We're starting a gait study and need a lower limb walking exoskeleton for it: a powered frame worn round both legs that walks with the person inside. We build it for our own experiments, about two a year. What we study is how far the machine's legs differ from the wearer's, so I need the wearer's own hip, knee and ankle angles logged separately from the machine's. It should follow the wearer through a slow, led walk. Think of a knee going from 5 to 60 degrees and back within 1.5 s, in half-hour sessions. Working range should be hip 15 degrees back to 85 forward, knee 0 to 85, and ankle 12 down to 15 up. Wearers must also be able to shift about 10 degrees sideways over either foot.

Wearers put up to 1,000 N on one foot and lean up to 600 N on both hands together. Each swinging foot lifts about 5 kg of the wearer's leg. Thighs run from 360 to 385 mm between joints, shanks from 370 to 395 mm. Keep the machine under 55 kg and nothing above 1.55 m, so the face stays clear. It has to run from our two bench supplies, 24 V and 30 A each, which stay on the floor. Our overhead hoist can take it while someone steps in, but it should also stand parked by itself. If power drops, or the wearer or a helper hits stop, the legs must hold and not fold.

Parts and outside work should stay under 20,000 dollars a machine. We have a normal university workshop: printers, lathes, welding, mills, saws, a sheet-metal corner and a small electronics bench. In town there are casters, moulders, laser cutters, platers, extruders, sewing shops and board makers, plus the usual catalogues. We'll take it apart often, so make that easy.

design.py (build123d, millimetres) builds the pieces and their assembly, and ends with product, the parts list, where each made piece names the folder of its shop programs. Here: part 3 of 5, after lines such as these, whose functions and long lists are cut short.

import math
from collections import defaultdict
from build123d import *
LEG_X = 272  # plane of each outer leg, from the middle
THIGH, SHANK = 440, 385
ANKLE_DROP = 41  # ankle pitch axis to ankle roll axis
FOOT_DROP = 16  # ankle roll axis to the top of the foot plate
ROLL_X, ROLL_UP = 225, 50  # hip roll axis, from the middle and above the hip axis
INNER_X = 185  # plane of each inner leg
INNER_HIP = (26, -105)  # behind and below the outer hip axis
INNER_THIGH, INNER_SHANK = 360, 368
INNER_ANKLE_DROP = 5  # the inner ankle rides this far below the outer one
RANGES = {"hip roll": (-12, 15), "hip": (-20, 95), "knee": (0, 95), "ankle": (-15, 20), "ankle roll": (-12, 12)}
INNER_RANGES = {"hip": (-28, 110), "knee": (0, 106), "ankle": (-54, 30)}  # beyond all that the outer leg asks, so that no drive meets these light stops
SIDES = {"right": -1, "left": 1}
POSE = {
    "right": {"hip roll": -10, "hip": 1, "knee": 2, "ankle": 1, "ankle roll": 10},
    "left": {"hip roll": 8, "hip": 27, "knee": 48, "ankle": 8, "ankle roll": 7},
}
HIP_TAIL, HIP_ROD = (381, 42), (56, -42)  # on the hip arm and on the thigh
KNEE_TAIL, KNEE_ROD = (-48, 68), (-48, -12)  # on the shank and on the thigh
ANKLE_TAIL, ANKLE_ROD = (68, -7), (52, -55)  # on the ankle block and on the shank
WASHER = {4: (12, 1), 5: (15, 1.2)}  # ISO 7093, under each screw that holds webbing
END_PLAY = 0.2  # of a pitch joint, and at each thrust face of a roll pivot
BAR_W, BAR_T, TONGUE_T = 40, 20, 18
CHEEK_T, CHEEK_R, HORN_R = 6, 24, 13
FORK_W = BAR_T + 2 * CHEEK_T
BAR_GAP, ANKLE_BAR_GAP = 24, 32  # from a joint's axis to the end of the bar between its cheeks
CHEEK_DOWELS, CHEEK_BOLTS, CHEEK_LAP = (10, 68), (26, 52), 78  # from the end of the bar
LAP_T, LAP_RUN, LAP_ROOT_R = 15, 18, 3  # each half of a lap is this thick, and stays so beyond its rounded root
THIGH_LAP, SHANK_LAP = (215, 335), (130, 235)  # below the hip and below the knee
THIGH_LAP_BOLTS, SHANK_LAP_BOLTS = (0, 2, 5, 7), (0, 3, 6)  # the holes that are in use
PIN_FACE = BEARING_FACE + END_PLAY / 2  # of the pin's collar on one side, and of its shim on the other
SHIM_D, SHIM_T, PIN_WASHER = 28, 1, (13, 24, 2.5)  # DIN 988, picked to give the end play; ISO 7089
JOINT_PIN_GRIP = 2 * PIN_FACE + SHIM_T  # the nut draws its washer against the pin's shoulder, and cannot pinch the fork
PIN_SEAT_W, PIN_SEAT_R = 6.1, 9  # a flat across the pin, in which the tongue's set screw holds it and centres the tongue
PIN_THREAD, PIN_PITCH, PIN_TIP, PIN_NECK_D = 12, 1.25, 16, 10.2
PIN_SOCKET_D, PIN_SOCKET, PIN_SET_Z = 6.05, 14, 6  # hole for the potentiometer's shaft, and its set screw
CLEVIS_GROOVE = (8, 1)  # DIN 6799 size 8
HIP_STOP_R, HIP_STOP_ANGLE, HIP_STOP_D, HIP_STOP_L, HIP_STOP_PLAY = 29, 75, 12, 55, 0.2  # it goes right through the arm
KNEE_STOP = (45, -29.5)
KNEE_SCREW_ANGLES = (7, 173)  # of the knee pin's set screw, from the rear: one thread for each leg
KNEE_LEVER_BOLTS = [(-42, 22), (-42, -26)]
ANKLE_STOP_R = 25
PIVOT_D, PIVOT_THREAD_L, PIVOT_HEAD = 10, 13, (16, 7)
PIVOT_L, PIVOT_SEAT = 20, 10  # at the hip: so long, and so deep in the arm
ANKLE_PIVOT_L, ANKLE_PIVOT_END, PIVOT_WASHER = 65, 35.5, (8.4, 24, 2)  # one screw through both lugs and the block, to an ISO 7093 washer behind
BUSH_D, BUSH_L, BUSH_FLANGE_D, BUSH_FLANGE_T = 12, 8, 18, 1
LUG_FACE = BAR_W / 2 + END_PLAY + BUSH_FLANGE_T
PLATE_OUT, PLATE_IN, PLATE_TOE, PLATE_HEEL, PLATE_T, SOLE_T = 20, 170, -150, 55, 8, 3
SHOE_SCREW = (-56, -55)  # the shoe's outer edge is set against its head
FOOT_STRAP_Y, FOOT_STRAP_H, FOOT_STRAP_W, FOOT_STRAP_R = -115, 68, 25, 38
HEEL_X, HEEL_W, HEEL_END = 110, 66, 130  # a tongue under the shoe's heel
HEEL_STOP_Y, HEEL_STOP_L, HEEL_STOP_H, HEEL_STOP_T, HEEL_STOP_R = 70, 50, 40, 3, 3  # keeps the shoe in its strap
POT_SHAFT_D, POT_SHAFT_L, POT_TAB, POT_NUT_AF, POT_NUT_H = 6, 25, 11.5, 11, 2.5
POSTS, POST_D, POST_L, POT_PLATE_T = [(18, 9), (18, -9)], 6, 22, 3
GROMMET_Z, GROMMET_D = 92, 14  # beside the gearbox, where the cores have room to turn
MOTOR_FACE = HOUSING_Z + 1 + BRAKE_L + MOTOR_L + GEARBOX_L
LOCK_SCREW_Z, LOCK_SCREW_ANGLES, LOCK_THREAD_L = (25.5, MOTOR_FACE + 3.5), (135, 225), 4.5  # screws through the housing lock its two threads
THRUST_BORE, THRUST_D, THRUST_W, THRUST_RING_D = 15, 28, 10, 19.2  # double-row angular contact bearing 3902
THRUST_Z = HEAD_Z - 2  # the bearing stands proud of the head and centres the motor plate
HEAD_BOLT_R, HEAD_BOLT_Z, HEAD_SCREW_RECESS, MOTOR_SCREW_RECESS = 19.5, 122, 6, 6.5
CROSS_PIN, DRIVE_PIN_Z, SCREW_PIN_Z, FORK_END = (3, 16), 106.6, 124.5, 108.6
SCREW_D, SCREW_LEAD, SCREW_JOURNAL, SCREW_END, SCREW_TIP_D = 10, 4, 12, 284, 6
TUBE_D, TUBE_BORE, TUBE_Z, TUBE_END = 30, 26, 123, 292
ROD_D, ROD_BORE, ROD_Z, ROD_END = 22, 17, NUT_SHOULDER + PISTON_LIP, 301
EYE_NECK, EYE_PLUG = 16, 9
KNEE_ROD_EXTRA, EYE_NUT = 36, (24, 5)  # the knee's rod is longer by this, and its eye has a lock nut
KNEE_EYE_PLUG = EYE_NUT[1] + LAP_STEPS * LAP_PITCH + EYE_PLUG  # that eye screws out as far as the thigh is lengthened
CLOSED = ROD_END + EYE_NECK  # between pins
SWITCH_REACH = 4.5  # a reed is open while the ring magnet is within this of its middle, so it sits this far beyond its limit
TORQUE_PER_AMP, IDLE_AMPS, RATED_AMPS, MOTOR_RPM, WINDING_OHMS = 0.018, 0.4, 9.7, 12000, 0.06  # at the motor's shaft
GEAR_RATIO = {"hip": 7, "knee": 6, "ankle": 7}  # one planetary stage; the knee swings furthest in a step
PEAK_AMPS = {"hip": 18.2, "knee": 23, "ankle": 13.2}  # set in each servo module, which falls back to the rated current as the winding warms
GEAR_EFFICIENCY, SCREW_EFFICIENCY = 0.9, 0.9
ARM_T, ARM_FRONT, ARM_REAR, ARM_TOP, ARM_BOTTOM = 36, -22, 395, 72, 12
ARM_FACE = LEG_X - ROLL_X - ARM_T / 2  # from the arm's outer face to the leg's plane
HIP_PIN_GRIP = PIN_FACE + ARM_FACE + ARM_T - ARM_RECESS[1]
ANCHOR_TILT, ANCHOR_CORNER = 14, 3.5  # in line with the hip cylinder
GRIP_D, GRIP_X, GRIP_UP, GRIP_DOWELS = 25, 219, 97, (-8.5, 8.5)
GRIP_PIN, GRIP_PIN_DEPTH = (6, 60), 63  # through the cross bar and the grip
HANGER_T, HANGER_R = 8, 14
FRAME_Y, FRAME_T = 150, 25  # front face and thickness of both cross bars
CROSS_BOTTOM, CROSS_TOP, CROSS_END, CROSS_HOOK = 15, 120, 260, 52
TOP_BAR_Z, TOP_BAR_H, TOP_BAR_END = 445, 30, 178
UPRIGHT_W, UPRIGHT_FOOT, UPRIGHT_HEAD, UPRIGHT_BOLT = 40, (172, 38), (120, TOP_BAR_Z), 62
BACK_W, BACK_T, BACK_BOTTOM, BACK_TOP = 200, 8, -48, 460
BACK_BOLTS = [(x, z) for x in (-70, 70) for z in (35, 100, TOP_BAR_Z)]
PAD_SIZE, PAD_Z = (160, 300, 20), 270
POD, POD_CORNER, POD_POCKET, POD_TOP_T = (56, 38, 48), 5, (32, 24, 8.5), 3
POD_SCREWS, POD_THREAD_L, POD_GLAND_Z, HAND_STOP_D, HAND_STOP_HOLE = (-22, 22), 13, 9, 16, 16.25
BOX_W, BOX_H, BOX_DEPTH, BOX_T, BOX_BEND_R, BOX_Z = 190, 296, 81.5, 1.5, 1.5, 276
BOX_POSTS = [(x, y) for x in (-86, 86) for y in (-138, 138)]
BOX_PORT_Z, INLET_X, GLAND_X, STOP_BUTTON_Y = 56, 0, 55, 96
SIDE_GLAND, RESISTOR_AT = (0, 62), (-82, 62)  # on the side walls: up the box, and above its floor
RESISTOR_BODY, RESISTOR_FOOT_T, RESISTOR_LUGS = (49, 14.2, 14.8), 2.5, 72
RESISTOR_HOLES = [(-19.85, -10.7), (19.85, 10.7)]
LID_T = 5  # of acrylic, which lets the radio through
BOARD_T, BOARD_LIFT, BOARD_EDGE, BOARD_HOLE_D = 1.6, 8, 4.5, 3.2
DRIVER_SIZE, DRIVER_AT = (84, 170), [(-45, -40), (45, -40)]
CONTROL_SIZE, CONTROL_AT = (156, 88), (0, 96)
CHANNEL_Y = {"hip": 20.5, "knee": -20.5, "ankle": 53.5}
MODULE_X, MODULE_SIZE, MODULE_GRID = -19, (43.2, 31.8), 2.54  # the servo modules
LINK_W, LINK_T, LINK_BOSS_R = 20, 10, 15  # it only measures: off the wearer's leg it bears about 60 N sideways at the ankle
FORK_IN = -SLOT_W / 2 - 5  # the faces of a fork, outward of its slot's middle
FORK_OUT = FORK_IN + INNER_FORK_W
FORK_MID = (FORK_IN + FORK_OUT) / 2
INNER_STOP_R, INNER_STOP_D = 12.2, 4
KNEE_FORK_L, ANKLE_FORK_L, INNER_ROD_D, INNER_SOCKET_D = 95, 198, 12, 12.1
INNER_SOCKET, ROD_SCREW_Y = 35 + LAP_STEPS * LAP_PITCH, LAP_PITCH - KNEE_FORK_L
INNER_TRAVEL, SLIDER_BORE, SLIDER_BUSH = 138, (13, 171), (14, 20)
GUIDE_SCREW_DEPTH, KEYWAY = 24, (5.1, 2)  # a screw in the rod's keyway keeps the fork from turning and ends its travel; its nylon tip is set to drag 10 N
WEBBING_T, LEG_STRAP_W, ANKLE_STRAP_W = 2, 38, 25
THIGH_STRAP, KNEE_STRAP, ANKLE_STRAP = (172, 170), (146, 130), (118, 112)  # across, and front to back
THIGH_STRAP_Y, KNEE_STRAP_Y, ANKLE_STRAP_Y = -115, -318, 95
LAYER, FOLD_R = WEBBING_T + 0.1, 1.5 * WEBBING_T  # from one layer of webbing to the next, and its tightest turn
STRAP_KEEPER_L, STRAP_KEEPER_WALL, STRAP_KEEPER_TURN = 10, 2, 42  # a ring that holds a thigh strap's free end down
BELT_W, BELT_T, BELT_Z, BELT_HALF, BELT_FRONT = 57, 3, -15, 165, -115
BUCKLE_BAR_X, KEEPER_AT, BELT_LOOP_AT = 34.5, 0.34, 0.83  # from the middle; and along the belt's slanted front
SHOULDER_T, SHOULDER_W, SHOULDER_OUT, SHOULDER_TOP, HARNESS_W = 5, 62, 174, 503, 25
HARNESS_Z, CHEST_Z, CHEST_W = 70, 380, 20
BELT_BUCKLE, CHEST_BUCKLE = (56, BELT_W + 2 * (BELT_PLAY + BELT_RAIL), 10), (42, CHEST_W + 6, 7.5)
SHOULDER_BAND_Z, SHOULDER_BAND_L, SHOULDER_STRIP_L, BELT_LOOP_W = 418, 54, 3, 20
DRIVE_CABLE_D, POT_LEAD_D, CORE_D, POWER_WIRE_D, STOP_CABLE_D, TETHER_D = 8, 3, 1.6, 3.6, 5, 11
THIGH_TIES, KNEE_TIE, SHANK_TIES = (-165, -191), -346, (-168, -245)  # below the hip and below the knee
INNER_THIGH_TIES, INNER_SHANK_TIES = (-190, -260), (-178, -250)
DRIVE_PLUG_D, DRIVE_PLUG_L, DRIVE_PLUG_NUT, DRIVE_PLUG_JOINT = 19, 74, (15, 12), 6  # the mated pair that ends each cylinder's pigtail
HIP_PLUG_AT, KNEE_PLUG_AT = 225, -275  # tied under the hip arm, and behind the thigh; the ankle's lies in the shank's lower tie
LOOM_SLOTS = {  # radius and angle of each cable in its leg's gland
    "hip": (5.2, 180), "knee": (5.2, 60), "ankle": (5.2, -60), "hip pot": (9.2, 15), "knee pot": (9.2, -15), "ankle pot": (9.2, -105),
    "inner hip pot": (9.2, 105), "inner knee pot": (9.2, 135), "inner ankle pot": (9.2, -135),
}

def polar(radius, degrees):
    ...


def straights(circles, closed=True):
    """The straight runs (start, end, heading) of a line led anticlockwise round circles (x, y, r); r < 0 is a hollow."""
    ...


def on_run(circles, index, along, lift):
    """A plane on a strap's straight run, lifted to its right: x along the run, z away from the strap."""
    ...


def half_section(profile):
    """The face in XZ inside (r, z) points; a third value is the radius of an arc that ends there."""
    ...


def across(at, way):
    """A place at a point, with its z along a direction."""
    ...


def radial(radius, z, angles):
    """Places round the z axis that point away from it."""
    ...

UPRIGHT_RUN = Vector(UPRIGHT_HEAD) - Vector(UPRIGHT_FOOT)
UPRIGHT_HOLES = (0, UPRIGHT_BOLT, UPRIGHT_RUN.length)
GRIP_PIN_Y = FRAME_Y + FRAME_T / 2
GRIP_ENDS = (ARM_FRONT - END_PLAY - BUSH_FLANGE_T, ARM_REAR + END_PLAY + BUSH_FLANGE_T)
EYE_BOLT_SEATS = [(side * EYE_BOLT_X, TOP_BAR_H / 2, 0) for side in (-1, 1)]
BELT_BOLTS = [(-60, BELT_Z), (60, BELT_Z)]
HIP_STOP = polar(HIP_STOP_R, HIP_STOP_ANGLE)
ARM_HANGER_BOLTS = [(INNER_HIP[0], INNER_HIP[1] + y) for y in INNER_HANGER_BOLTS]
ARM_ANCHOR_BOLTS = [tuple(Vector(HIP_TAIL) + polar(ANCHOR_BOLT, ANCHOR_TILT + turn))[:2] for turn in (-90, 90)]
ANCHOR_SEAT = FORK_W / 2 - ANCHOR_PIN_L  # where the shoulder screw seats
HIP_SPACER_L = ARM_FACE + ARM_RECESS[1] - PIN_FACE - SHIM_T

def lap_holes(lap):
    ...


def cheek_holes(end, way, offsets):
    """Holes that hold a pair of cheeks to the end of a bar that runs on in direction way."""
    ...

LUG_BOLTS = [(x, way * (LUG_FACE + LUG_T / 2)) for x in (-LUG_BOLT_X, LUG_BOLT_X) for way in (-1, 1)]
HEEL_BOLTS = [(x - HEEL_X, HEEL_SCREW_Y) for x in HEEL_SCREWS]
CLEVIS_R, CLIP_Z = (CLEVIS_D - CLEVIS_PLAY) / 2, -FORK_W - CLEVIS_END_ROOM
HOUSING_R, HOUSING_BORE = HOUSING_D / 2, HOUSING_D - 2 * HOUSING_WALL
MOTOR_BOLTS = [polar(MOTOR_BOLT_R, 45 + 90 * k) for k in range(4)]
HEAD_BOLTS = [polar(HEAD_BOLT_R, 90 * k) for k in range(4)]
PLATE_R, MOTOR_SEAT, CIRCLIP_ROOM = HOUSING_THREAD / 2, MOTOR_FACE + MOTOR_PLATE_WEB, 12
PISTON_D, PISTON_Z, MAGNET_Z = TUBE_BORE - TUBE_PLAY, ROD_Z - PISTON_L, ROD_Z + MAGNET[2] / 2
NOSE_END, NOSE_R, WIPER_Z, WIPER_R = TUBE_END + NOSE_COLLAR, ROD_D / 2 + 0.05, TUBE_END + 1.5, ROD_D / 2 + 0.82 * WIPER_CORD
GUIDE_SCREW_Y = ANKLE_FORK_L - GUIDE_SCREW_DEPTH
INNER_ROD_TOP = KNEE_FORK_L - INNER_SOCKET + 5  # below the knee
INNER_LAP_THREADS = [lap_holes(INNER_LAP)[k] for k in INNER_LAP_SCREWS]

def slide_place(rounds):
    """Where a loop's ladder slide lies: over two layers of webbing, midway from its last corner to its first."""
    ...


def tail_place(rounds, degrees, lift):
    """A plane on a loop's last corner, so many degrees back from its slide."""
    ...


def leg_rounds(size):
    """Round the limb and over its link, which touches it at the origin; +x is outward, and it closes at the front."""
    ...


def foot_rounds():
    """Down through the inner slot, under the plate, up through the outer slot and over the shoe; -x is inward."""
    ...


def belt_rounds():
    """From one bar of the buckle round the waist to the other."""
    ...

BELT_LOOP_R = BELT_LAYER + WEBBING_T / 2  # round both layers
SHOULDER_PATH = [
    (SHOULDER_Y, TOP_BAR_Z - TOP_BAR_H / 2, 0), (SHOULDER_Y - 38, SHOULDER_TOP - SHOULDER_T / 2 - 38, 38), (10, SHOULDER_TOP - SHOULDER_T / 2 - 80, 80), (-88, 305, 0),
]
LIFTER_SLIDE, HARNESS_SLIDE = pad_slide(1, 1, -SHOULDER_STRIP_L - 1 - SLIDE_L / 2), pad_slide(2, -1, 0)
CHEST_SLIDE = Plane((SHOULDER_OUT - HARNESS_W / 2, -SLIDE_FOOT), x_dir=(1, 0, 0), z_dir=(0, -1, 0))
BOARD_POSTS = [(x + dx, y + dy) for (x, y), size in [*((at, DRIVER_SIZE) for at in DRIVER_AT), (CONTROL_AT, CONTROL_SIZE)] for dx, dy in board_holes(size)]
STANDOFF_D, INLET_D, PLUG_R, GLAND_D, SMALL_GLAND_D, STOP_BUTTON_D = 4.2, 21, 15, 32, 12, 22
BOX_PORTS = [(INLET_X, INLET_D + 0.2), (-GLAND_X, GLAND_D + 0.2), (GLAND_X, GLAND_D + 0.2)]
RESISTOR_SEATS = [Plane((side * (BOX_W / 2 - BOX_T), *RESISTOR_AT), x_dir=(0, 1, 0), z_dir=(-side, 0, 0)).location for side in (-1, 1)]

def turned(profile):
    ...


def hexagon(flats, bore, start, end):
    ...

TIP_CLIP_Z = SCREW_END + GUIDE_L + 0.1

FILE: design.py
def make_inlet():
    """SP21 panel socket: the panel's back lies on z = 0."""
    with BuildPart() as inlet:
        r = INLET_D / 2
        revolve(half_section([(0, -8.5), (r, -8.5), (r, -3), (14, -3), (14, 0), (r, 0), (r, 16), (8.5, 16), (8.5, 1), (0, 1)]), Axis.Z)
        with Locations((0, 0, -11)), PolarLocations(5.5, 4, 45):
            Cylinder(1.8, 5)  # solder cups
    return inlet.part


def make_tether_plug():
    r, cord = INLET_D / 2, TETHER_D / 2
    return turned([(0, 1), (8.35, 1), (8.35, 16.2), (r, 16.2), (r, 6.5), (PLUG_R, 6.5), (PLUG_R, 22), (12, 22), (12, 48), (9, 52), (9, 60), (cord, 60), (cord, 20), (0, 20)])


def make_gland():
    """Split cable gland M32: its halves and its slit seal close round cables that have their plugs on. The panel's outer face lies on z = 0."""
    r = GLAND_D / 2
    with BuildPart() as gland:
        revolve(half_section([(12.5, -10), (r, -10), (r, 0), (17.5, 0), (17.5, 24), (12, 32, 11), (0, 32), (0, 16), (12.5, 16)]), Axis.Z)
        add([hexagon(36, GLAND_D, 1, 7), hexagon(36, GLAND_D, 9, 22)])
        for lead, slot in LOOM_SLOTS.items():
            with Locations(polar(*slot)):
                Hole((DRIVE_CABLE_D if lead in CHANNEL_Y else POT_LEAD_D) / 2)
    return gland.part


def make_small_gland():
    """Cable gland M12 with its dome nut drawn up: the panel's outer face lies on z = 0."""
    r, bore = SMALL_GLAND_D / 2, STOP_CABLE_D / 2
    with BuildPart() as gland:
        revolve(half_section([(4, -8), (r, -8), (r, 0), (7.2, 0), (7.2, 17), (4, 22, 6), (bore, 22), (bore, 12), (4, 12)]), Axis.Z)
        add([hexagon(15, SMALL_GLAND_D, 0.5, 5), hexagon(15, SMALL_GLAND_D, 7, 16)])
    return gland.part


def make_servo_module():
    """It stands on its two pin strips; the pins are left out"""
    with BuildPart() as module:
        with BuildSketch():
            for column, rows, pins in ((7.5, 2, 12), (-8, 1, 11)):
                with Locations((column * MODULE_GRID, 0)):
                    Rectangle(rows * MODULE_GRID, pins * MODULE_GRID)
        extrude(amount=MODULE_GRID)
        with BuildSketch(Plane.XY.offset(MODULE_GRID)):
            Rectangle(*MODULE_SIZE)
        extrude(amount=BOARD_T)
        with BuildSketch(Plane.XY.offset(MODULE_GRID + BOARD_T)):
            with Locations((-8, 0)):
                Rectangle(12, 12)  # its controller
            with Locations((9, 0)), GridLocations(7, 8, 2, 3):
                Rectangle(5, 6)  # its bridge
        extrude(amount=1.4)
    return module.part


def make_braking_resistor():
    """Its base lies on z = 0, with a lug at each end."""
    with BuildPart() as resistor:
        Box(*RESISTOR_BODY, align=(Align.CENTER, Align.CENTER, Align.MIN))
        chamfer(resistor.edges().filter_by(Axis.X).group_by(Axis.Z)[-1], 3)
        with BuildSketch(), Locations(*RESISTOR_HOLES):
            Rectangle(9.3, 7.4)
            Circle(3.2 / 2, mode=Mode.SUBTRACT)
        extrude(amount=RESISTOR_FOOT_T)
        with Locations(across((0, 0, RESISTOR_BODY[2] / 2), (1, 0, 0))):
            Cylinder(1, RESISTOR_LUGS)
    return resistor.part


def make_box_post():
    return hexagon(7, 4, 0, BOX_DEPTH - BOX_T)


# ================================================================ assembly
PLACES, BODIES = defaultdict(list), defaultdict(list)
JOINS, JOINTS, STOPS, LOOPS, COUPLES, DRIVES, ORDER = [], [], [], [], [], [], []
FRAMES, CYLINDERS, SENSORS, PLUGS = {}, {}, {}, {}
UP, DOWN = (0, 0, 1), (0, 0, -1)
FLIP = Rot(0, 180, 0)
LEG_PLANE = Plane.YZ.location
FROM_BEHIND = Plane((0, 0, 0), x_dir=(-1, 0, 0), z_dir=(0, 1, 0)).location


def point(place, *at):
    return [round(v, 3) for v in (place * Pos(*at)).position]


def heading(place, way):
    return [round(v, 6) for v in (place * Pos(*way)).position - place.position]


def copy(piece, place, body):
    PLACES[piece].append(place)
    BODIES[body].append(name := f"{piece}-{len(PLACES[piece])}")
    return name


def step(steps, names, place, way=UP, travel=30):
    """The copies come in along a direction of that place."""
    steps.append({"put": names, "from": heading(place, way), "travel": travel} if steps else {"put": names})


def put(steps, piece, place, body, way=UP, travel=30, join=None):
    name = copy(piece, place, body)
    step(steps, [name], place, way, travel)
    if join:
        JOINS.append([name, *join])
    return name


def put_all(steps, piece, places, body, way=UP, travel=30, join=None):
    names = [copy(piece, place, body) for place in places]
    step(steps, names, places[0], way, travel)
    JOINS.extend([name, *join] for name in names if join)
    return names


def put_each(steps, piece, places, body):
    """Copies that come in from different sides."""
    for place in places:
        put(steps, piece, place, body, travel=10)


def put_group(steps, name, group, place, way, travel):
    steps.append({"group": name, "steps": group})
    step(steps, ["@" + name], place, way, travel)


def lay(steps, piece, place, body, how="wound"):
    """Webbing and cable ties are laid round what they hold."""
    name = copy(piece, place, body)
    steps.append({"put": [name], "in_place": how})
    return name


def outward(side, distance, x=0, y=0):
    """A place beside the leg's plane whose z points outward and whose y stays up."""
    return Pos(x, y, side * distance) * (FLIP if side < 0 else Location())


def bolt_through(steps, frame, side, points, grip, screw, body):
    """M6 screws from the outer side, with lock nuts on the inner; grip: the outer and inner faces."""
    put_all(steps, screw, [frame * outward(side, grip[0], *at) for at in points], body, travel=grip[0] - grip[1] + 12)
    put_all(steps, "Lock nut", [frame * outward(side, grip[1], *at) * FLIP for at in points], body, travel=15)


def screw_down(steps, place, d, body):
    """A large washer and a button head screw, on a strap or over a slot."""
    kind = {4: "Strap", 5: "Harness"}[d]
    put(steps, f"{kind} washer", place, body, travel=10)
    put(steps, f"{kind} screw", place * Pos(0, 0, WASHER[d][1]), body, travel=15)


def lace(steps, piece, rounds, width, place, body):
    """A loop of webbing, and the ladder slide that sets its length."""
    webbing = lay(steps, piece, place, body, "threaded")
    slide = copy("Leg slide" if width == LEG_STRAP_W else "Narrow slide", place * slide_place(rounds).location, body)
    steps.append({"put": [slide], "along": webbing})
    JOINS.append([slide, webbing, "sew"])
    return webbing


def thread_on(piece, place, webbing, body, join=None):
    """A keeper or buckle that is run along its strap."""
    keeper = copy(piece, place, body)
    ORDER.append({"put": [keeper], "along": webbing})
    if join:
        JOINS.append([keeper, webbing, join])

def follow(angles):
    """The inner leg's angles, and the slide of its shank, at which its ankle stays beside the outer ankle."""
    ankle = polar(THIGH, -90 - angles["hip"]) + polar(SHANK, -90 - angles["hip"] + angles["knee"])
    reach = ankle - Vector(INNER_HIP) - Vector(0, INNER_ANKLE_DROP)
    slide = max(0, math.ceil(reach.length - INNER_THIGH - INNER_SHANK))

    def corner(a, b, opposite):
        return math.degrees(math.acos((a * a + b * b - opposite * opposite) / (2 * a * b)))

    hip = round(math.degrees(math.atan2(-reach.X, -reach.Y)) + corner(INNER_THIGH, reach.length, INNER_SHANK + slide))
    knee = round(180 - corner(INNER_THIGH, INNER_SHANK + slide, reach.length))
    return {"hip": hip, "knee": knee, "slide": slide, "ankle": angles["ankle"] + angles["hip"] - angles["knee"] - hip + knee}


def leg_frames(pelvis, side, angles):
    """The frame of each link of one leg, at its upper joint; the hip arm and the inner hanger have theirs at the hip they carry, and the foot on top of its plate."""
    inner = follow(angles)
    roll = pelvis * Pos(side * ROLL_X, 0, ROLL_UP) * Rot(0, -side * angles["hip roll"], 0) * Pos(-side * ROLL_X, 0, -ROLL_UP)
    f = {"hip arm": roll * Pos(side * LEG_X, 0, 0) * LEG_PLANE}
    f["thigh"] = f["hip arm"] * Rot(0, 0, -angles["hip"])
    f["shank"] = f["thigh"] * Pos(0, -THIGH) * Rot(0, 0, angles["knee"])
    f["ankle block"] = f["shank"] * Pos(0, -SHANK) * Rot(0, 0, -angles["ankle"])
    f["foot"] = f["ankle block"] * Pos(0, -ANKLE_DROP) * LEG_PLANE.inverse() * Rot(0, -side * angles["ankle roll"], 0) * Pos(0, 0, -FOOT_DROP)
    f["inner hanger"] = f["hip arm"] * Pos(*INNER_HIP, side * (INNER_X - LEG_X))
    f["inner thigh"] = f["inner hanger"] * Rot(0, 0, -inner["hip"])
    f["inner shank"] = f["inner thigh"] * Pos(0, -INNER_THIGH) * Rot(0, 0, inner["knee"])
    f["inner slider"] = f["inner shank"] * Pos(0, -inner["slide"])
    f["feeler"] = f["inner slider"] * Pos(0, -INNER_SHANK) * Rot(0, 0, -inner["ankle"])
    return f


PELVIS = Pos(0, 0, SOLE_T + PLATE_T - leg_frames(Location(), -1, POSE["right"])["foot"].position.Z)
BACK = PELVIS * Pos(0, FRAME_Y, 0) * FROM_BEHIND
BOX = BACK * Pos(0, BOX_Z, 0)
BOX_PORT = [BOX * Pos(x, -BOX_H / 2, BOX_PORT_Z) * Plane.XZ.location for x, _ in BOX_PORTS]
STOP_BUTTON_AT = BOX * Pos(0, STOP_BUTTON_Y, BOX_DEPTH + LID_T)
SIDE_PORT = BOX * across((-BOX_W / 2, *SIDE_GLAND), (-1, 0, 0))
POD_AT = PELVIS * Pos(GRIP_X, GRIP_PIN_Y, CROSS_TOP)
POD_PORT = POD_AT * across((0, POD[1] / 2, POD_GLAND_Z), (0, 1, 0))
SUPPLY_PLUG = across((-160, 400, PLUG_R), (1, -0.7, 0))

# joint: (link and pin of the tail, link and pin of the rod, extra rod length, turn of the cable outlet, side of the switches)
DRIVEN = {
    "hip": (("hip arm", HIP_TAIL), ("thigh", HIP_ROD), 0, -90, -90),
    "knee": (("shank", KNEE_TAIL), ("thigh", KNEE_ROD), KNEE_ROD_EXTRA + EYE_NUT[1], 180, 90),
    "ankle": (("ankle block", ANKLE_TAIL), ("shank", ANKLE_ROD), 0, 90, 90),
}


def stroke(joint, angle):
    """How far the rod stands out at an angle of its joint."""
    tail, rod, extra = DRIVEN[joint][:3]
    f = leg_frames(Location(), 1, {**POSE["left"], joint: angle})
    return ((f[tail[0]] * Pos(*tail[1])).position - (f[rod[0]] * Pos(*rod[1])).position).length - CLOSED - extra


def build_frame():
    put(ORDER, "Cross bar", BACK * Pos(0, 0, FRAME_T / 2), "pelvis")
    put(ORDER, "Back plate", BACK * Pos(0, 0, -BACK_T), "pelvis", DOWN)
    top = BACK * Pos(0, TOP_BAR_Z, FRAME_T / 2)
    put(ORDER, "Top bar", top, "pelvis")
    put_all(ORDER, "Eye bolt", [top * Pos(at) * Rot(-90, 0, 0) for at in EYE_BOLT_SEATS], "pelvis")
    put_all(ORDER, "Back plate screw", [BACK * Pos(x, z, -BACK_T) * FLIP for x, z in BACK_BOLTS], "pelvis")
    for side in (-1, 1):
        run = Vector(side * UPRIGHT_RUN.X, UPRIGHT_RUN.Y)
        place = BACK * Plane((side * UPRIGHT_FOOT[0], UPRIGHT_FOOT[1], 1.5 * FRAME_T), x_dir=run, z_dir=UP).location
        put(ORDER, "Upright", place, "pelvis")
        put_all(ORDER, "Upright screw", [place * Pos(x, 0, FRAME_T / 2) for x in UPRIGHT_HOLES], "pelvis", travel=50)


def build_control_box():
    group = []
    box = put(group, "Control box", BOX, "pelvis")
    put_all(group, "Board standoff", [BOX * Pos(*at) for at in BOARD_POSTS], "pelvis", DOWN, join=(box, "press"))
    inlet = BOX_PORT[0] * Pos(0, 0, -BOX_T)
    put(group, "Inlet", inlet, "pelvis", DOWN, 20)
    put(group, "Inlet nut", BOX_PORT[0], "pelvis")
    for port, turn in zip(BOX_PORT[1:], (135, 45)):
        put(group, "Gland", port * Rot(0, 0, turn), "pelvis")
        put(group, "Gland nut", port * Pos(0, 0, -BOX_T) * FLIP, "pelvis", travel=12)
    put_group(ORDER, "control box", group, BOX, UP, 80)
    put_all(ORDER, "Box post", [BOX * Pos(*at, BOX_T) for at in BOX_POSTS], "pelvis", travel=BOX_DEPTH)
    put_all(ORDER, "Box screw", [BOX * Pos(*at, -BACK_T) * FLIP for at in BOX_POSTS], "pelvis")
    for at in DRIVER_AT:
        group, place = [], BOX * Pos(*at, BOARD_LIFT)
        driver = put(group, "Driver board", place, "pelvis")
        put_all(group, "Servo module", [place * Pos(MODULE_X, y, BOARD_T) for y in CHANNEL_Y.values()], "pelvis", join=(driver, "solder"))
        put_group(ORDER, f"fitted {driver.lower()}", group, BOX, UP, BOX_DEPTH)
    put(ORDER, "Control board", BOX * Pos(*CONTROL_AT, BOARD_LIFT), "pelvis", travel=BOX_DEPTH)
    put_all(ORDER, "Board screw", [BOX * Pos(*at, BOARD_LIFT + BOARD_T) for at in BOARD_POSTS], "pelvis", travel=BOX_DEPTH)
    put(ORDER, "Small gland", SIDE_PORT, "pelvis")
    put(ORDER, "Small gland nut", SIDE_PORT * Pos(0, 0, -BOX_T) * FLIP, "pelvis", travel=12)
    for place in (BOX * wall for wall in RESISTOR_SEATS):
        put(ORDER, "Braking resistor", place, "pelvis")
        put_all(ORDER, "Resistor screw", [place * Pos(*at, -BOX_T) * FLIP for at in RESISTOR_HOLES], "pelvis", travel=12)
        put_all(ORDER, "Resistor nut", [place * Pos(*at, RESISTOR_FOOT_T) for at in RESISTOR_HOLES], "pelvis", travel=20)
    group, button = [], STOP_BUTTON_AT
    put(group, "Box lid", BOX * Pos(0, 0, BOX_DEPTH), "pelvis")
    step(group, [copy("Stop button body", button, "pelvis"), copy("Stop button head", button, "pelvis")], button)
    put(group, "Stop button nut", button * Pos(0, 0, -LID_T) * FLIP, "pelvis")
    put(group, "Stop button contacts", button, "pelvis", DOWN)
    put_group(ORDER, "box lid", group, BOX, UP, 60)
    put_all(ORDER, "Lid screw", [BOX * Pos(*at, BOX_DEPTH + LID_T) for at in BOX_POSTS], "pelvis")
    put(ORDER, "Tether plug", inlet, "pelvis")
    put(ORDER, "Tether plug", SUPPLY_PLUG, "pelvis")
    put(ORDER, "Back pad", BACK * Pos(0, PAD_Z, -BACK_T) * FLIP, "pelvis", join=("Back plate-1", "glue"))


def build_hand_stop():
    group, button = [], POD_AT * Pos(0, 0, POD[2])
    put(group, "Stop pod", POD_AT, "pelvis")
    step(group, [copy("Hand stop body", button, "pelvis"), copy("Hand stop head", button, "pelvis")], button)
    put(group, "Hand stop nut", button * Pos(0, 0, -POD_TOP_T) * FLIP, "pelvis", travel=POD[2])
    put(group, "Hand stop contacts", button, "pelvis", DOWN, POD[2])
    put(group, "Small gland", POD_PORT, "pelvis")
    put_group(ORDER, "hand stop", group, POD_AT, UP, 30)
    put_all(ORDER, "Pod screw", [button * Pos(x, 0) for x in POD_SCREWS], "pelvis", travel=70)


def build_cylinder(name, side, joint):
    """One electric cylinder, built on the bench: its steps, and its place."""
    (tail_link, tail_pin), (rod_link, rod_pin), extra, outlet, switches = DRIVEN[joint]
    f, label = FRAMES[name], f"{name} {joint}"
    tail, tip = (f[tail_link] * Pos(*tail_pin)).position, (f[rod_link] * Pos(*rod_pin)).position
    pin_axis = heading(f["hip arm"], UP)
    at = Plane(tail, x_dir=Vector(pin_axis) * side, z_dir=tip - tail).location
    kind = "Knee " if joint == "knee" else ""
    now, limits = stroke(joint, POSE[name][joint]), sorted(stroke(joint, angle) for angle in RANGES[joint])
    out, housing_at, switch_at = at * Pos(0, 0, now), at * Rot(0, 0, side * outlet), at * Rot(0, 0, side * switches)
    case, spindle, rod = f"{label} cylinder", f"{label} screw", f"{label} rod"
    cross = Rot(0, 90, 0) * Pos(0, 0, -CROSS_PIN[1] / 2)
    steps = []

    coupling = put(steps, "Coupling", at, spindle)
    screw, nut = copy("Ball screw", at, spindle), copy("Ball nut", out, rod)
    step(steps, [screw, nut], at)
    put(steps, "Cross pin", at * Pos(0, 0, SCREW_PIN_Z) * cross, spindle, join=(coupling, "press"))
    bearing = at * Pos(0, 0, THRUST_Z)
    step(steps, [copy("Thrust bearing inner", bearing, spindle), copy("Thrust bearing outer", bearing, case)], at, DOWN)
    put(steps, "Circlip", at * Pos(0, 0, THRUST_Z - 1.05), spindle, DOWN, join=(coupling, "snap"))
    put(steps, "Cylinder head", at, case, travel=190)

    # The housing is screwed on first, so that nothing turns round the motor's leads once they are drawn through the grommet.
    geared, group, face = [], [], at * Pos(0, 0, MOTOR_FACE)
    gearbox, motor, brake, shaft = (copy((kind + piece).capitalize(), face, spindle if piece == "motor shaft" else case) for piece in ("gearbox", "motor", "brake", "motor shaft"))
    step(geared, [gearbox, motor, brake, shaft], at)
    put(geared, "Cross pin", at * Pos(0, 0, DRIVE_PIN_Z) * cross, spindle, join=(shaft, "press"))
    put(group, "Motor plate", at, case)
    housing = put(group, "Motor housing", housing_at, case, DOWN)  # shim washers that clock its threads are left out
    put_each(group, "Lock screw", [housing_at * place for place in radial(HOUSING_R, LOCK_SCREW_Z[1], LOCK_SCREW_ANGLES)], case)
    put(group, "Grommet", housing_at * Plane((0, 0, GROMMET_Z), x_dir=UP, z_dir=(1, 0, 0)).location, case)
    put_group(group, f"{label} gear motor", geared, at, DOWN, 100)
    put_all(group, "Motor screw", [at * Pos(p.X, p.Y, MOTOR_SEAT) for p in MOTOR_BOLTS], case)
    JOINS.append([lay(group, "Gap filler", face, case, "poured"), housing, "glue"])
    put_group(steps, f"{label} motor", group, at, DOWN, 30)
    put_all(steps, "Head screw", [at * Pos(p.X, p.Y, HEAD_BOLT_Z) for p in HEAD_BOLTS], case)

    put(steps, "Piston", out, rod, travel=160)
    put(steps, "Tip guide", at, spindle)
    put(steps, "Tip clip", at * Pos(0, 0, TIP_CLIP_Z), spindle, (-1, 0, 0), join=(screw, "snap"))
    ram = put(steps, "Knee rod" if kind else "Rod", out, rod, travel=160)
    put(steps, "Magnet", out * Pos(0, 0, ROD_Z), rod, travel=200, join=(ram, "glue"))
    tube = put(steps, "Guide tube", at, case, travel=360)
    reeds = [MAGNET_Z + limit + way * SWITCH_REACH for limit, way in zip(limits, (-1, 1))]
    for z in reeds:
        put(steps, "Limit switch", switch_at * Pos(0, 0, z), case, travel=330, join=(tube, "clamp"))
    group = []
    put(group, "Nose bush", at, case)
    put(group, "Wiper", at * Pos(0, 0, WIPER_Z), case)
    put_group(steps, f"{label} nose", group, at, UP, 200)
    eye_at = out * Pos(0, 0, CLOSED + extra) * FLIP
    for piece, place, body in (("Cylinder tail", at, case), ("Knee eye" if kind else "Rod eye", eye_at, rod)):
        group = []
        end = put(group, piece, place, body)
        put(group, "Eye bush", place * Rot(0, 90, 0), body, join=(end, "press"))
        if piece == "Knee eye":
            put(group, "Eye nut", place * Pos(0, 0, EYE_NECK), body, travel=KNEE_EYE_PLUG + 5)
        put_group(steps, f"{label} {piece.lower()}", group, place, DOWN, KNEE_EYE_PLUG + 5)
    put_each(steps, "Lock screw", [housing_at * place for place in radial(HOUSING_R, LOCK_SCREW_Z[0], LOCK_SCREW_ANGLES)], case)

    ends = [(f"{name} {tail_link}", case, list(tail)), (f"{name} {rod_link}", rod, list(tip))]
    (upper_link, upper, upper_pin), (lower_link, lower, lower_pin) = ends if joint == "hip" else reversed(ends)
    JOINTS.extend([
        {"name": f"{label} cylinder swing", "type": "hinge", "on": upper_link, "moves": upper, "at": upper_pin, "axis": pin_axis},
        {"name": f"{label} stroke", "type": "slide", "on": upper, "moves": lower, "at": point(at, 0, 0, TUBE_END), "axis": heading(at, UP if lower == rod else DOWN),
         "range": [round(limit - now, 2) for limit in limits]},
        {"name": f"{label} screw", "type": "hinge", "on": case, "moves": spindle, "at": point(bearing, 0, 0, THRUST_W / 2), "axis": heading(at, UP)},
    ])
    LOOPS.append({"between": [lower, lower_link], "at": lower_pin, "axis": pin_axis})
    COUPLES.append({"follows": f"{label} screw", "drive": f"{label} stroke", "ratio": -360 / SCREW_LEAD, "between": [screw, nut], "unit": True})
    # Torque and speed are those at the longest lever; at the ends of their ranges the hip has 0.5 to 0.6 of that torque and the knee 0.6 to 0.7
    low, high = RANGES[joint]
    lever = max(abs(stroke(joint, a + 1) - stroke(joint, a)) for a in range(low, high, 5)) * 180 / math.pi
    per_amp = TORQUE_PER_AMP * GEAR_RATIO[joint] * GEAR_EFFICIENCY * 2 * math.pi * SCREW_EFFICIENCY * lever / SCREW_LEAD
    DRIVES.append({
        "joint": label, "by": [motor, shaft], "rated": int(per_amp * (RATED_AMPS - IDLE_AMPS)), "peak": int(per_amp * (PEAK_AMPS[joint] - IDLE_AMPS)),
        "speed": int(math.degrees(MOTOR_RPM / GEAR_RATIO[joint] / 60 * SCREW_LEAD / lever)), "brake": True,
    })
    CYLINDERS[label] = {"body": case, "outlet": housing_at, "switches": switch_at, "reeds": reeds}
    return steps, at


def hinge(name, joint, on, moves, at, axis, angle, stops=None, **more):
    ends = [end - angle for end in RANGES.get(joint) or INNER_RANGES[joint.removeprefix("inner ")]]
    JOINTS.append({"name": f"{name} {joint}", "type": "hinge", "on": on, "moves": f"{name} {moves}", "at": at, "axis": axis, "range": ends, **more})
    STOPS.extend({"joint": f"{name} {joint}", "at": end, "between": stops} for end in ends if stops)


def moved(name, angles):
    drawn = POSE[name]
    outer = {f"{name} {joint}": angles[joint] - drawn[joint] for joint in RANGES}
    return outer | {f"{name} inner {joint}": value - follow(drawn)[joint] for joint, value in follow(angles).items()}


def first(name, **angles):
    """What has to move before another joint has room for its whole range."""
    return {joint: by for joint, by in moved(name, POSE[name] | angles).items() if by and "slide" not in joint}


def foot_lifted(name):
    """A leg's roll pivots can swing only once its foot is off the floor."""
    return first(name, hip=45, knee=60)


def fit_cheeks(steps, piece, frame, side, bar, bar_end, body):
    """Both cheeks on a bar's end, bushed, dowelled and bolted: the inner one and the outer one."""
    plates = []
    for face in (-side, side):
        group = []
        plates.append(put(group, piece, frame * Pos(0, 0, face * (BAR_T + CHEEK_T) / 2), body))
        put(group, "Joint bush", frame * outward(face, FORK_W / 2), body, travel=15, join=(plates[-1], "press"))
        put_group(steps, f"bushed {plates[-1].lower()}", group, frame, (0, 0, face), 30)
    dowels = [frame * outward(side, -FORK_W / 2, *at) for at in cheek_holes(*bar_end, CHEEK_DOWELS)]
    put_all(steps, "Cheek dowel", dowels, body, travel=40, join=(bar, "press"))
    bolt_through(steps, frame, side, cheek_holes(*bar_end, CHEEK_BOLTS), (FORK_W / 2, -FORK_W / 2), "Cheek screw", body)
    return plates


def fit_pin(label, piece, frame, side, grip, fork, tongue, tongue_at, screw_side, screw_out=0):
    """A joint's pin with its washer, nut and set screw, and the potentiometer that reads the pin from the outer cheek."""
    head = tongue_at * outward(side, PIN_FACE) * Rot(0, 0, 90 + 90 * side * screw_side)
    put(ORDER, piece, head, tongue, travel=grip + PIN_TIP + 8)
    if piece == "Joint pin":
        put(ORDER, "Shim", tongue_at * outward(-side, PIN_FACE), tongue, travel=PIN_TIP + 5)
    put(ORDER, "Pin washer", head * Pos(0, 0, -grip) * FLIP, tongue, travel=PIN_TIP + 4)
    put(ORDER, "Pin nut", head * Pos(0, 0, -grip - PIN_WASHER[2]) * FLIP, tongue, travel=PIN_TIP + 2)
    put(ORDER, "Pin set screw", tongue_at * across((screw_side * (PIN_SEAT_R + 10), 0, side * screw_out), (screw_side, 0, 0)), tongue, travel=15)
    posts, plate = FORK_W / 2, FORK_W / 2 + POST_L
    put_all(ORDER, "Sensor post", [frame * outward(side, posts, *at) for at in POSTS], fork)
    put(ORDER, "Sensor plate", frame * Pos(0, 0, side * (plate + POT_PLATE_T / 2) - POT_PLATE_T / 2), fork, (0, 0, side))
    put_all(ORDER, "Sensor screw", [frame * outward(side, plate + POT_PLATE_T, *at) for at in POSTS], fork, travel=35)
    pot = frame * outward(side, plate + POT_PLATE_T) * FLIP
    put(ORDER, "Pot nut", pot * Pos(0, 0, POT_PLATE_T), fork, (0, -1, 0))
    step(ORDER, [copy("Pot body", pot, fork), copy("Pot shaft", pot, tongue)], pot, DOWN)
    put(ORDER, "Shaft set screw", head * across((0, POT_SHAFT_D / 2 + 6, PIN_SET_Z), (0, 1, 0)), tongue, travel=12)
    SENSORS[label] = (fork, pot)


def fit_clevis_pin(frame, side, at, body):
    place = frame * outward(side, FORK_W / 2, *at)
    pin = put(ORDER, "Clevis pin", place, body, travel=40)
    put(ORDER, "Clevis clip", place * Pos(0, 0, CLIP_Z - CLEVIS_GROOVE[1]), body, (-1, 0, 0), 15, join=(pin, "snap"))


def fit_tie(piece, place, face, bar, body):
    """A cable tie round a link, with the cables on one of its faces."""
    tie = lay(ORDER, piece, place * Plane((0, 0, 0), x_dir=face, z_dir=(0, 1, 0)).location, body, "tied")
    JOINS.append([tie, bar, "tie"])
    return tie


def fit_plug(label, tie, place, face, width, bar, body):
    """A cylinder's pigtail is plugged into the loom on a face of a link. The pair is tied there, so that a pull on the loom ends at the link."""
    at = place * across(Vector(face) * (width + DRIVE_PLUG_D) / 2, (0, -1, 0))
    halves = [copy(f"Drive {half}", at, body) for half in ("socket", "plug")]
    step(ORDER, halves, place, face, 10)
    JOINS.append([fit_tie(tie, place, face, bar, body), halves[0], "tie"])
    PLUGS[label] = (body, at)


def build_hip(name, side):
    f, arm_body = FRAMES[name], f"{name} hip arm"
    arm_at, outer_face = f["hip arm"], -ARM_FACE
    grip = PELVIS * Plane((side * GRIP_X, 0, GRIP_UP), x_dir=(side, 0, 0), z_dir=(0, 1, 0)).location
    rest = put(ORDER, "Grip", grip, "pelvis", DOWN, 260)
    put(ORDER, "Grip pin", grip * across((CROSS_END - GRIP_X - GRIP_PIN_DEPTH, 0, GRIP_PIN_Y), (1, 0, 0)), "pelvis", travel=70, join=("Cross bar-1", "press"))
    put(ORDER, "Grip set screw", PELVIS * Pos(side * GRIP_X, GRIP_PIN_Y, GRIP_UP + GRIP_D / 2 + 10), "pelvis", travel=15)
    pivots = []
    for end, way in zip(GRIP_ENDS, (-1, 1)):
        centre = PELVIS * Plane((side * ROLL_X, end + way * HANGER_T / 2, ROLL_UP), x_dir=(side, 0, 0), z_dir=(0, -side, 0)).location
        group, pivot = [], PELVIS * across((side * ROLL_X, end, ROLL_UP), (0, way, 0))
        hanger = put(group, "Roll hanger", centre, "pelvis")
        put(group, "Roll bush", pivot * FLIP, "pelvis", join=(hanger, "press"))
        put_group(ORDER, f"{name} hanger {len(pivots) + 1}", group, pivot, UP, 20)
        put_all(ORDER, "Grip dowel", [grip * across((x, 0, end - way * HANGER_T), (0, 0, way)) for x in GRIP_DOWELS], "pelvis", join=(rest, "press"))
        put(ORDER, "Grip screw", grip * across((0, 0, end + way * HANGER_T), (0, 0, way)), "pelvis")
        pivots.append(pivot * Pos(0, 0, -BUSH_FLANGE_T - END_PLAY - PIVOT_SEAT))

    group = []
    arm = put(group, "Hip arm", arm_at * Pos(0, 0, side * (ROLL_X - LEG_X)), arm_body)
    put(group, "Hip stop", arm_at * outward(side, -BAR_T / 2 - HIP_STOP_L, HIP_STOP.X, HIP_STOP.Y), arm_body, travel=60, join=(arm, "press"))
    hanger = put(group, "Inner hanger", f["inner hanger"] * outward(side, 0), arm_body, DOWN)
    put_all(group, "Hanger screw", [arm_at * outward(side, outer_face, *at) for at in ARM_HANGER_BOLTS], arm_body, travel=55)
    put_group(ORDER, arm_body, group, arm_at, (0, -1, 0), 80)
    for pivot in pivots:
        put(ORDER, "Roll pivot", pivot, arm_body)
    under_arm = arm_at * Pos(HIP_PLUG_AT, (ARM_TOP + ARM_BOTTOM) / 2, side * (ROLL_X - LEG_X)) * Rot(0, 0, 90)
    fit_plug(f"{name} hip", "Arm tie", under_arm, (-1, 0, 0), ARM_TOP - ARM_BOTTOM, arm, arm_body)
    hinge(name, "hip roll", "pelvis", "hip arm", point(PELVIS, side * ROLL_X, 0, ROLL_UP), [0, -side, 0], POSE[name]["hip roll"], [arm, "Cross bar-1"],
          holds_by="load", after=foot_lifted(name) | ({"right hip roll": 15} | foot_lifted("right") if name == "left" else {}))
    return hanger


KNEE_TIE_OUT, SHANK_TIE_OUT = (LAP_T - TONGUE_T / 2) / 2, (LAP_T - BAR_T / 2) / 2  # the bars are thicker on their outer side there


def build_outer_leg(name, side):
    f, angles = FRAMES[name], POSE[name]
    arm, thigh, shank, block, foot = (f"{name} {link}" for link in ("hip arm", "thigh", "shank", "ankle block", "foot"))
    ankle_fork, across_leg = f["shank"] * Pos(0, -SHANK), heading(f["hip arm"], UP)
    backward = [-v for v in across_leg]

    def lapped(steps, link, frame, lap, bolts, body):
        upper = put(steps, f"Upper {link} bar", frame * outward(side, 0), body)
        lower = put(steps, f"Lower {link} bar", frame * outward(side, 0), body)
        bolt_through(steps, frame, side, [(0, lap_holes(lap)[k]) for k in bolts], (LAP_T, -LAP_T), "Lap screw", body)
        return upper, lower

    group = []
    upper, tongue = lapped(group, "thigh", f["thigh"], THIGH_LAP, THIGH_LAP_BOLTS, thigh)
    cheeks = fit_cheeks(group, "Hip cheek", f["thigh"], side, upper, (-BAR_GAP, -1), thigh)
    put(ORDER, "Hip spacer", f["hip arm"] * outward(side, -PIN_FACE - SHIM_T - HIP_SPACER_L), arm)
    put_group(ORDER, thigh, group, f["thigh"], (0, 0, side), 60)
    put(ORDER, "Shim", f["hip arm"] * outward(-side, PIN_FACE), arm, (0, -1, 0))
    fit_pin(f"{name} hip", "Hip pin", f["thigh"], side, HIP_PIN_GRIP, thigh, arm, f["hip arm"], -1, ROLL_X - LEG_X)
    for y in THIGH_TIES:
        fit_tie("Thigh tie", f["thigh"] * Pos(0, y), (1, 0, 0), upper, thigh)
    fit_plug(f"{name} knee", "Plug tie", f["thigh"] * Pos(0, KNEE_PLUG_AT), (1, 0, 0), BAR_W, tongue, thigh)
    fit_tie("Knee tie", f["thigh"] * Pos(0, KNEE_TIE, side * KNEE_TIE_OUT) * Rot(0, 0, 90 - 90 * side), (0, 0, side), tongue, thigh)

    group = []
    upper, lower = lapped(group, "shank", f["shank"], SHANK_LAP, SHANK_LAP_BOLTS, shank)
    knee_cheeks = fit_cheeks(group, "Knee cheek", f["shank"], side, upper, (-BAR_GAP, -1), shank)
    put(group, "Knee lever", f["shank"], shank, (-1, 0, 0), 50)
    bolt_through(group, f["shank"], side, KNEE_LEVER_BOLTS, (FORK_W / 2, -FORK_W / 2), "Cheek screw", shank)
    ankle_cheeks = fit_cheeks(group, "Ankle cheek", ankle_fork, side, lower, (ANKLE_BAR_GAP, 1), shank)
    for frame, at, plates in ((f["shank"], KNEE_STOP, knee_cheeks), (ankle_fork, (0, ANKLE_STOP_R), ankle_cheeks)):
        put(group, "Stop pin", frame * outward(side, -FORK_W / 2, *at), shank, travel=40, join=(plates[1], "press"))
    put_group(ORDER, shank, group, f["thigh"], (0, -1, 0), 120)
    fit_tie("Lap tie", f["shank"] * Pos(0, SHANK_TIES[0]), (-1, 0, 0), lower, shank)
    fit_plug(f"{name} ankle", "Shank tie", f["shank"] * Pos(0, SHANK_TIES[1], side * SHANK_TIE_OUT), (-1, 0, 0), BAR_W, lower, shank)
    fit_pin(f"{name} knee", "Joint pin", f["shank"], side, JOINT_PIN_GRIP, shank, thigh, f["thigh"] * Pos(0, -THIGH) * Rot(0, 0, KNEE_SCREW_ANGLES[0]), 1)

    group = []
    ankle = put(group, "Ankle block", f["ankle block"], block)
    for way in (-1, 1):
        lug_at = f["foot"] * Plane((0, way * LUG_FACE, FOOT_DROP), x_dir=(-way, 0, 0), z_dir=(0, way, 0)).location
        bushed = []
        lug = put(bushed, "Foot lug", lug_at, foot)
        put(bushed, "Roll bush", lug_at * FLIP, foot, join=(lug, "press"))
        put_group(group, f"{name} lug {(way + 3) // 2}", bushed, lug_at, UP, 20)
    pivot = f["ankle block"] * across((ANKLE_PIVOT_END, -ANKLE_DROP, 0), (-1, 0, 0))
    put(group, "Ankle pivot", pivot, block, travel=90)
    put(group, "Pivot washer", pivot * FLIP, block)
    put(group, "Pivot nut", pivot * Pos(0, 0, -PIVOT_WASHER[2]) * FLIP, block)
    put(group, "Ankle set screw", f["ankle block"] * Pos(0, -ANKLE_DROP, PIVOT_D / 2 + 10), block)
    plate = put(group, f"{name.title()} foot plate", f["foot"], foot, DOWN)
    put_all(group, "Lug screw", [f["foot"] * Pos(x, y, -PLATE_T) * FLIP for x, y in LUG_BOLTS], foot)
    put(group, "Sole", f["foot"] * Pos(0, 0, -PLATE_T - SOLE_T / 2) * outward(side, 0), foot, (0, 0, -side), join=(plate, "glue"))
    strap_at = f["foot"] * Plane((0, FOOT_STRAP_Y, 0), x_dir=(side, 0, 0), z_dir=(0, -side, 0)).location
    JOINS.append([lace(group, "Foot strap", foot_rounds(), FOOT_STRAP_W, strap_at, foot), plate, "tie"])
    put(group, "Shoe screw", f["foot"] * Pos(side * SHOE_SCREW[0], SHOE_SCREW[1]), foot)
    put(group, "Heel stop", f["foot"] * Pos(-side * HEEL_X, 0), foot)
    for x, y in HEEL_BOLTS:
        screw_down(group, f["foot"] * Pos(side * x, y, HEEL_STOP_T), 5, foot)
    put_group(ORDER, foot, group, f["shank"], (0, -1, 0), 90)
    fit_pin(f"{name} ankle", "Joint pin", ankle_fork, side, JOINT_PIN_GRIP, shank, block, f["ankle block"], -1)

    # The hip cylinder comes with its anchor: the spigot goes into the arm, and the rod's eye is swung up between the cheeks.
    steps, _ = build_cylinder(name, side, "hip")
    anchor = f["hip arm"] * Pos(*HIP_TAIL) * Rot(0, 0, ANCHOR_TILT) * outward(side, 0)
    put(steps, "Hip anchor", anchor, arm, (side, 0, 0), 50)
    put(steps, "Anchor pin", anchor * Pos(0, 0, ANCHOR_SEAT), arm, travel=50)
    put_group(ORDER, f"{name} hip cylinder", steps, anchor, UP, 70)
    ORDER[-1]["turn"] = {"at": point(anchor), "axis": across_leg, "angle": 6}
    fit_clevis_pin(f["thigh"], side, HIP_ROD, thigh)
    bolt_through(ORDER, f["hip arm"], side, ARM_ANCHOR_BOLTS, (FORK_W / 2, -ARM_FACE - ARM_T), "Anchor screw", arm)
    for joint, way in (("knee", (0, -side, 0)), ("ankle", (0, side, 0))):
        steps, at = build_cylinder(name, side, joint)
        put_group(ORDER, f"{name} {joint} cylinder", steps, at, way, 70)
        (tail_link, tail_pin), (rod_link, rod_pin) = DRIVEN[joint][:2]
        fit_clevis_pin(f[rod_link], side, rod_pin, f"{name} {rod_link}")
        fit_clevis_pin(f[tail_link], side, tail_pin, f"{name} {tail_link}")

    hinge(name, "hip", arm, "thigh", point(f["thigh"]), backward, angles["hip"])
    hinge(name, "knee", thigh, "shank", point(f["shank"]), across_leg, angles["knee"])
    hinge(name, "ankle", shank, "ankle block", point(f["ankle block"]), backward, angles["ankle"])
    hinge(name, "ankle roll", block, "foot", point(f["foot"], 0, 0, FOOT_DROP), heading(f["foot"], (0, -side, 0)), angles["ankle roll"], [ankle, plate],
          holds_by="load", after=foot_lifted(name))


def fit_leg_strap(piece, size, width, place, side, body):
    """A loop round the limb, screwed to the link's outer face and closed by a slide at the front."""
    loop = place * Plane((0, 0, 0), x_dir=(0, 0, side), z_dir=(0, side, 0)).location
    webbing = lace(ORDER, piece, leg_rounds(size), width, loop, body)
    screw_down(ORDER, loop * across((WEBBING_T, 0, 0), (1, 0, 0)), 4, body)
    return webbing, loop

def build_inner_leg(name, side, hanger):
    f, angles = FRAMES[name], follow(POSE[name])
    arm, thigh, shank, slider, feeler = (f"{name} {link}" for link in ("hip arm", "inner thigh", "inner shank", "inner slider", "feeler"))
    ankle_fork, across_leg = f["inner slider"] * Pos(0, -INNER_SHANK), heading(f["hip arm"], UP)
    backward = [-v for v in across_leg]

    def pivot(joint, fork_at, fork, fork_body, way, tongue_at, tongue_body, screw_side):
        """Pin, potentiometer, set screw and stop pin of one joint."""
        put(ORDER, "Inner pin", tongue_at * outward(side, 0) * Rot(0, 0, 90 - 90 * side * screw_side), tongue_body, DOWN, 25)
        pot = fork_at * Rot(0, 0, -90 * (joint == "ankle")) * outward(side, FORK_OUT + POT_NUT_H) * FLIP
        step(ORDER, [copy("Pot body", pot, fork_body), copy("Pot shaft", pot, tongue_body), copy("Pot nut", pot, fork_body)], pot, DOWN, 28)
        put(ORDER, "Inner set screw", tongue_at * across((screw_side * (POT_SHAFT_D / 2 + 10), 0, 0), (screw_side, 0, 0)), tongue_body, travel=15)
        SENSORS[f"{name} inner {joint}"] = (fork_body, pot)
        return put(ORDER, "Inner stop", fork_at * outward(side, FORK_IN, 0, way * INNER_STOP_R), fork_body, DOWN, join=(fork, "press"))

    group = []
    link = put(group, "Inner thigh", f["inner thigh"], thigh)
    lower = put(group, "Lower inner thigh", f["inner thigh"], thigh, (-1, 0, 0))
    put_all(group, "Inner lap screw", [f["inner thigh"] * across((LINK_W / 2, y, 0), (1, 0, 0)) for y in INNER_LAP_THREADS], thigh)
    put_group(ORDER, thigh, group, f["inner thigh"], (0, -1, 0), 40)
    hip_stop = pivot("hip", f["inner hanger"], hanger, arm, 1, f["inner thigh"], thigh, 1)
    group = []
    knee = put(group, "Inner knee fork", f["inner shank"] * outward(side, 0), shank)
    rod_at = f["inner shank"] * Plane((0, -INNER_ROD_TOP, side * FORK_MID), x_dir=(0, 0, side), z_dir=(0, -1, 0)).location
    rod, screw_top = put(group, "Inner rod", rod_at, shank, travel=INNER_SOCKET), FORK_MID + INNER_ROD_D / 2 - KEYWAY[1] + 8
    put(group, "Rod set screw", f["inner shank"] * outward(side, screw_top, 0, ROD_SCREW_Y), shank)
    put(group, "Slide track", rod_at, shank, (-1, 0, 0), 10, join=(rod, "glue"))
    bushed = []
    ankle = put(bushed, "Inner ankle fork", ankle_fork * outward(side, 0), slider)
    mouth = ankle_fork * across((0, ANKLE_FORK_L, side * FORK_MID), (0, 1, 0))
    put(bushed, "Slider bush", mouth, slider, join=(ankle, "press"))
    put_group(group, slider, bushed, rod_at, UP, SLIDER_BORE[1])
    guide = put(group, "Guide screw", ankle_fork * outward(side, screw_top, 0, GUIDE_SCREW_Y), slider)
    put(group, "Track wiper", ankle_fork * outward(side, FORK_IN, 0, GUIDE_SCREW_Y) * FLIP, slider)
    put_group(ORDER, shank, group, f["inner shank"], (0, -1, 0), 40)
    knee_stop = pivot("knee", f["inner shank"], knee, shank, -1, f["inner thigh"] * Pos(0, -INNER_THIGH), thigh, -1)
    foot = put(ORDER, "Foot feeler", f["feeler"], feeler, (0, -1, 0), 40)
    ankle_stop = pivot("ankle", ankle_fork, ankle, slider, 1, f["feeler"], feeler, 1)

    for y in INNER_THIGH_TIES:
        fit_tie("Inner thigh tie", f["inner thigh"] * Pos(0, y), (0, 0, side), lower, thigh)
    for y in INNER_SHANK_TIES:
        fit_tie("Inner shank tie", f["inner slider"] * Pos(0, y, side * FORK_MID), (0, 0, side), ankle, slider)
    webbing, loop = fit_leg_strap("Thigh strap", THIGH_STRAP, LEG_STRAP_W, f["inner thigh"] * Pos(0, THIGH_STRAP_Y, side * LINK_T / 2), side, thigh)
    thread_on("Strap keeper", loop * tail_place(leg_rounds(THIGH_STRAP), STRAP_KEEPER_TURN, LAYER / 2).location, webbing, thigh)
    webbing, loop = fit_leg_strap("Knee strap", KNEE_STRAP, LEG_STRAP_W, f["inner thigh"] * Pos(0, KNEE_STRAP_Y, side * LINK_T / 2), side, thigh)
    if name == "right":
        put(ORDER, "Strap tail", loop, thigh, (1, 0, 0), 10, join=(webbing, "sew"))
    fit_leg_strap("Ankle strap", ANKLE_STRAP, ANKLE_STRAP_W, ankle_fork * Pos(0, ANKLE_STRAP_Y, side * FORK_OUT), side, slider)

    # The wearer moves and holds these joints, together with the outer leg. Inner hip and knee swing from stop to stop on their own only when their
    # potentiometers are calibrated, and the outer leg has to be raised and rolled out for that, since its foot strap and heel stop stand in their way.
    raised = {joint: by for joint, by in first(name, hip=RANGES["hip"][1], knee=0, **{"hip roll": RANGES["hip roll"][1]}).items() if "inner" not in joint}
    hinge(name, "inner hip", arm, "inner thigh", point(f["inner thigh"]), backward, angles["hip"], [link, hip_stop], holds_by="load", after=raised)
    hinge(name, "inner knee", thigh, "inner shank", point(f["inner shank"]), across_leg, angles["knee"], [lower, knee_stop], holds_by="load", after=raised)
    # The foot plate leaves room for the whole slide only where it is needed: with the leg raised straight.
    JOINTS.append({
        "name": f"{name} inner slide", "type": "slide", "on": shank, "moves": slider, "at": point(mouth), "axis": heading(mouth, DOWN), "range": [0, INNER_TRAVEL],
        "holds_by": [guide, rod], "after": first(name, hip=RANGES["hip"][1], knee=0),
    })
    STOPS.extend({"joint": f"{name} inner slide", "at": end, "between": [rod, guide]} for end in (0, INNER_TRAVEL))
    hinge(name, "inner ankle", slider, "feeler", point(f["feeler"]), backward, angles["ankle"], [foot, ankle_stop], holds_by="load")


def fit_buckle(kind, place):
    halves = [copy(f"{kind} buckle {half}", place, "pelvis") for half in ("socket", "plug")]
    step(ORDER, halves, place, travel=15)
    return halves


def build_harness():
    waist = PELVIS * Pos(0, 0, BELT_Z)
    belt = lay(ORDER, "Belt", waist, "pelvis")
    for x, z in BELT_BOLTS:
        screw_down(ORDER, BACK * Pos(x, z, -BACK_T - BELT_T) * FLIP, 5, "pelvis")
    for run, keeper, loop in ((1, KEEPER_AT, BELT_LOOP_AT), (5, 1 - KEEPER_AT, 1 - BELT_LOOP_AT)):
        thread_on("Belt loop", waist * on_run(belt_rounds(), run, loop, (BELT_T + WEBBING_T) / 2 - BELT_LOOP_R).location * LEG_PLANE, belt, "pelvis", "sew")
        thread_on("Belt keeper", waist * on_run(belt_rounds(), run, keeper, 0).location, belt, "pelvis")
    for half in ("socket", "plug"):
        thread_on(f"Belt buckle {half}", waist * Pos(0, belt_rounds()[0][1] + BELT_BUCKLE[2] / 2, 0) * Plane.XZ.location, belt, "pelvis")

    def on_chest(z):
        """Across the front of both shoulder straps, at a height."""
        start, end, _ = straights(SHOULDER_PATH, closed=False)[-1]
        return PELVIS * LEG_PLANE * on_run(SHOULDER_PATH, 2, (start.Y - z) / (start.Y - end.Y), SHOULDER_T / 2).location * Rot(0, 0, 90)

    def lace_on(pad, piece, place, slide):
        """A slide that is sewn to a shoulder strap, and the webbing that is laced through it."""
        holder = put(ORDER, "Harness slide", place * slide.location, "pelvis", travel=10, join=(pad, "sew"))
        webbing = lay(ORDER, piece, place, "pelvis", "threaded")
        JOINS.append([webbing, holder, "tie"])
        return webbing

    chest, halves = on_chest(CHEST_Z), []
    for name, side in SIDES.items():
        pad_x, webbing_x = side * (SHOULDER_OUT - SHOULDER_W / 2), side * (SHOULDER_OUT - HARNESS_W / 2)
        pad_at = PELVIS * Pos(pad_x, 0, 0) * LEG_PLANE
        pad = put(ORDER, f"{name.title()} shoulder strap", pad_at, "pelvis", (-1, 0, 0), 15)
        screw_down(ORDER, PELVIS * across((pad_x, FRAME_Y - SHOULDER_T, TOP_BAR_Z), (0, -1, 0)), 5, "pelvis")
        put(ORDER, "Shoulder strip", pad_at, "pelvis", (-1, 1, 0), 10, join=(pad, "sew"))
        put(ORDER, "Shoulder band", on_chest(SHOULDER_BAND_Z) * Pos(side * (SHOULDER_OUT - SHOULDER_BAND_L / 2), 0), "pelvis", travel=10, join=(pad, "sew"))
        JOINS.append([lace_on(pad, "Lifter strap", pad_at, LIFTER_SLIDE), pad, "sew"])
        lace_on(pad, "Harness strap", PELVIS * Pos(webbing_x, 0, 0) * LEG_PLANE, HARNESS_SLIDE)
        screw_down(ORDER, PELVIS * across((webbing_x, FRAME_Y - WEBBING_T, HARNESS_Z), (0, -1, 0)), 5, "pelvis")
        halves.append(lace_on(pad, "Chest strap", chest * Plane((0, 0, 0), x_dir=(side, 0, 0), z_dir=(0, side, 0)).location, CHEST_SLIDE))
    JOINS.extend([half, end, "sew"] for half, end in zip(fit_buckle("Chest", chest * Pos(0, 0, WEBBING_T)), halves))


def build():
    build_frame()
    build_control_box()
    for name, side in SIDES.items():
        FRAMES[name] = leg_frames(PELVIS, side, POSE[name])
        build_inner_leg(name, side, build_hip(name, side))
        build_outer_leg(name, side)
    build_hand_stop()
    build_harness()


def copies(piece, shape):
    return [place * shape for place in PLACES[piece]]


# ================================================================ cables
# A way is a list of stations (body, point, direction); without a direction the cable flows on through the point.
def station(body, place, at, way=None):
    return body, (place * Pos(*at)).position, way and Vector(heading(place, way)).normalized()


def beside(name, link, x, y, out, way=None):
    """A station by a link: rearward, up the link, and outward of its plane."""
    side = SIDES[name]
    return station(f"{name} {link}", FRAMES[name][link], (x, y, side * out), way and (way[0], way[1], side * way[2]))


def flowing(way):
    points = [at for _, at, _ in way]
    runs = [(b - a).normalized() for a, b in zip(points, points[1:])]
    return [(body, at, along or (before + after).normalized()) for (body, at, along), before, after in zip(way, runs[:1] + runs, runs + runs[-1:])]
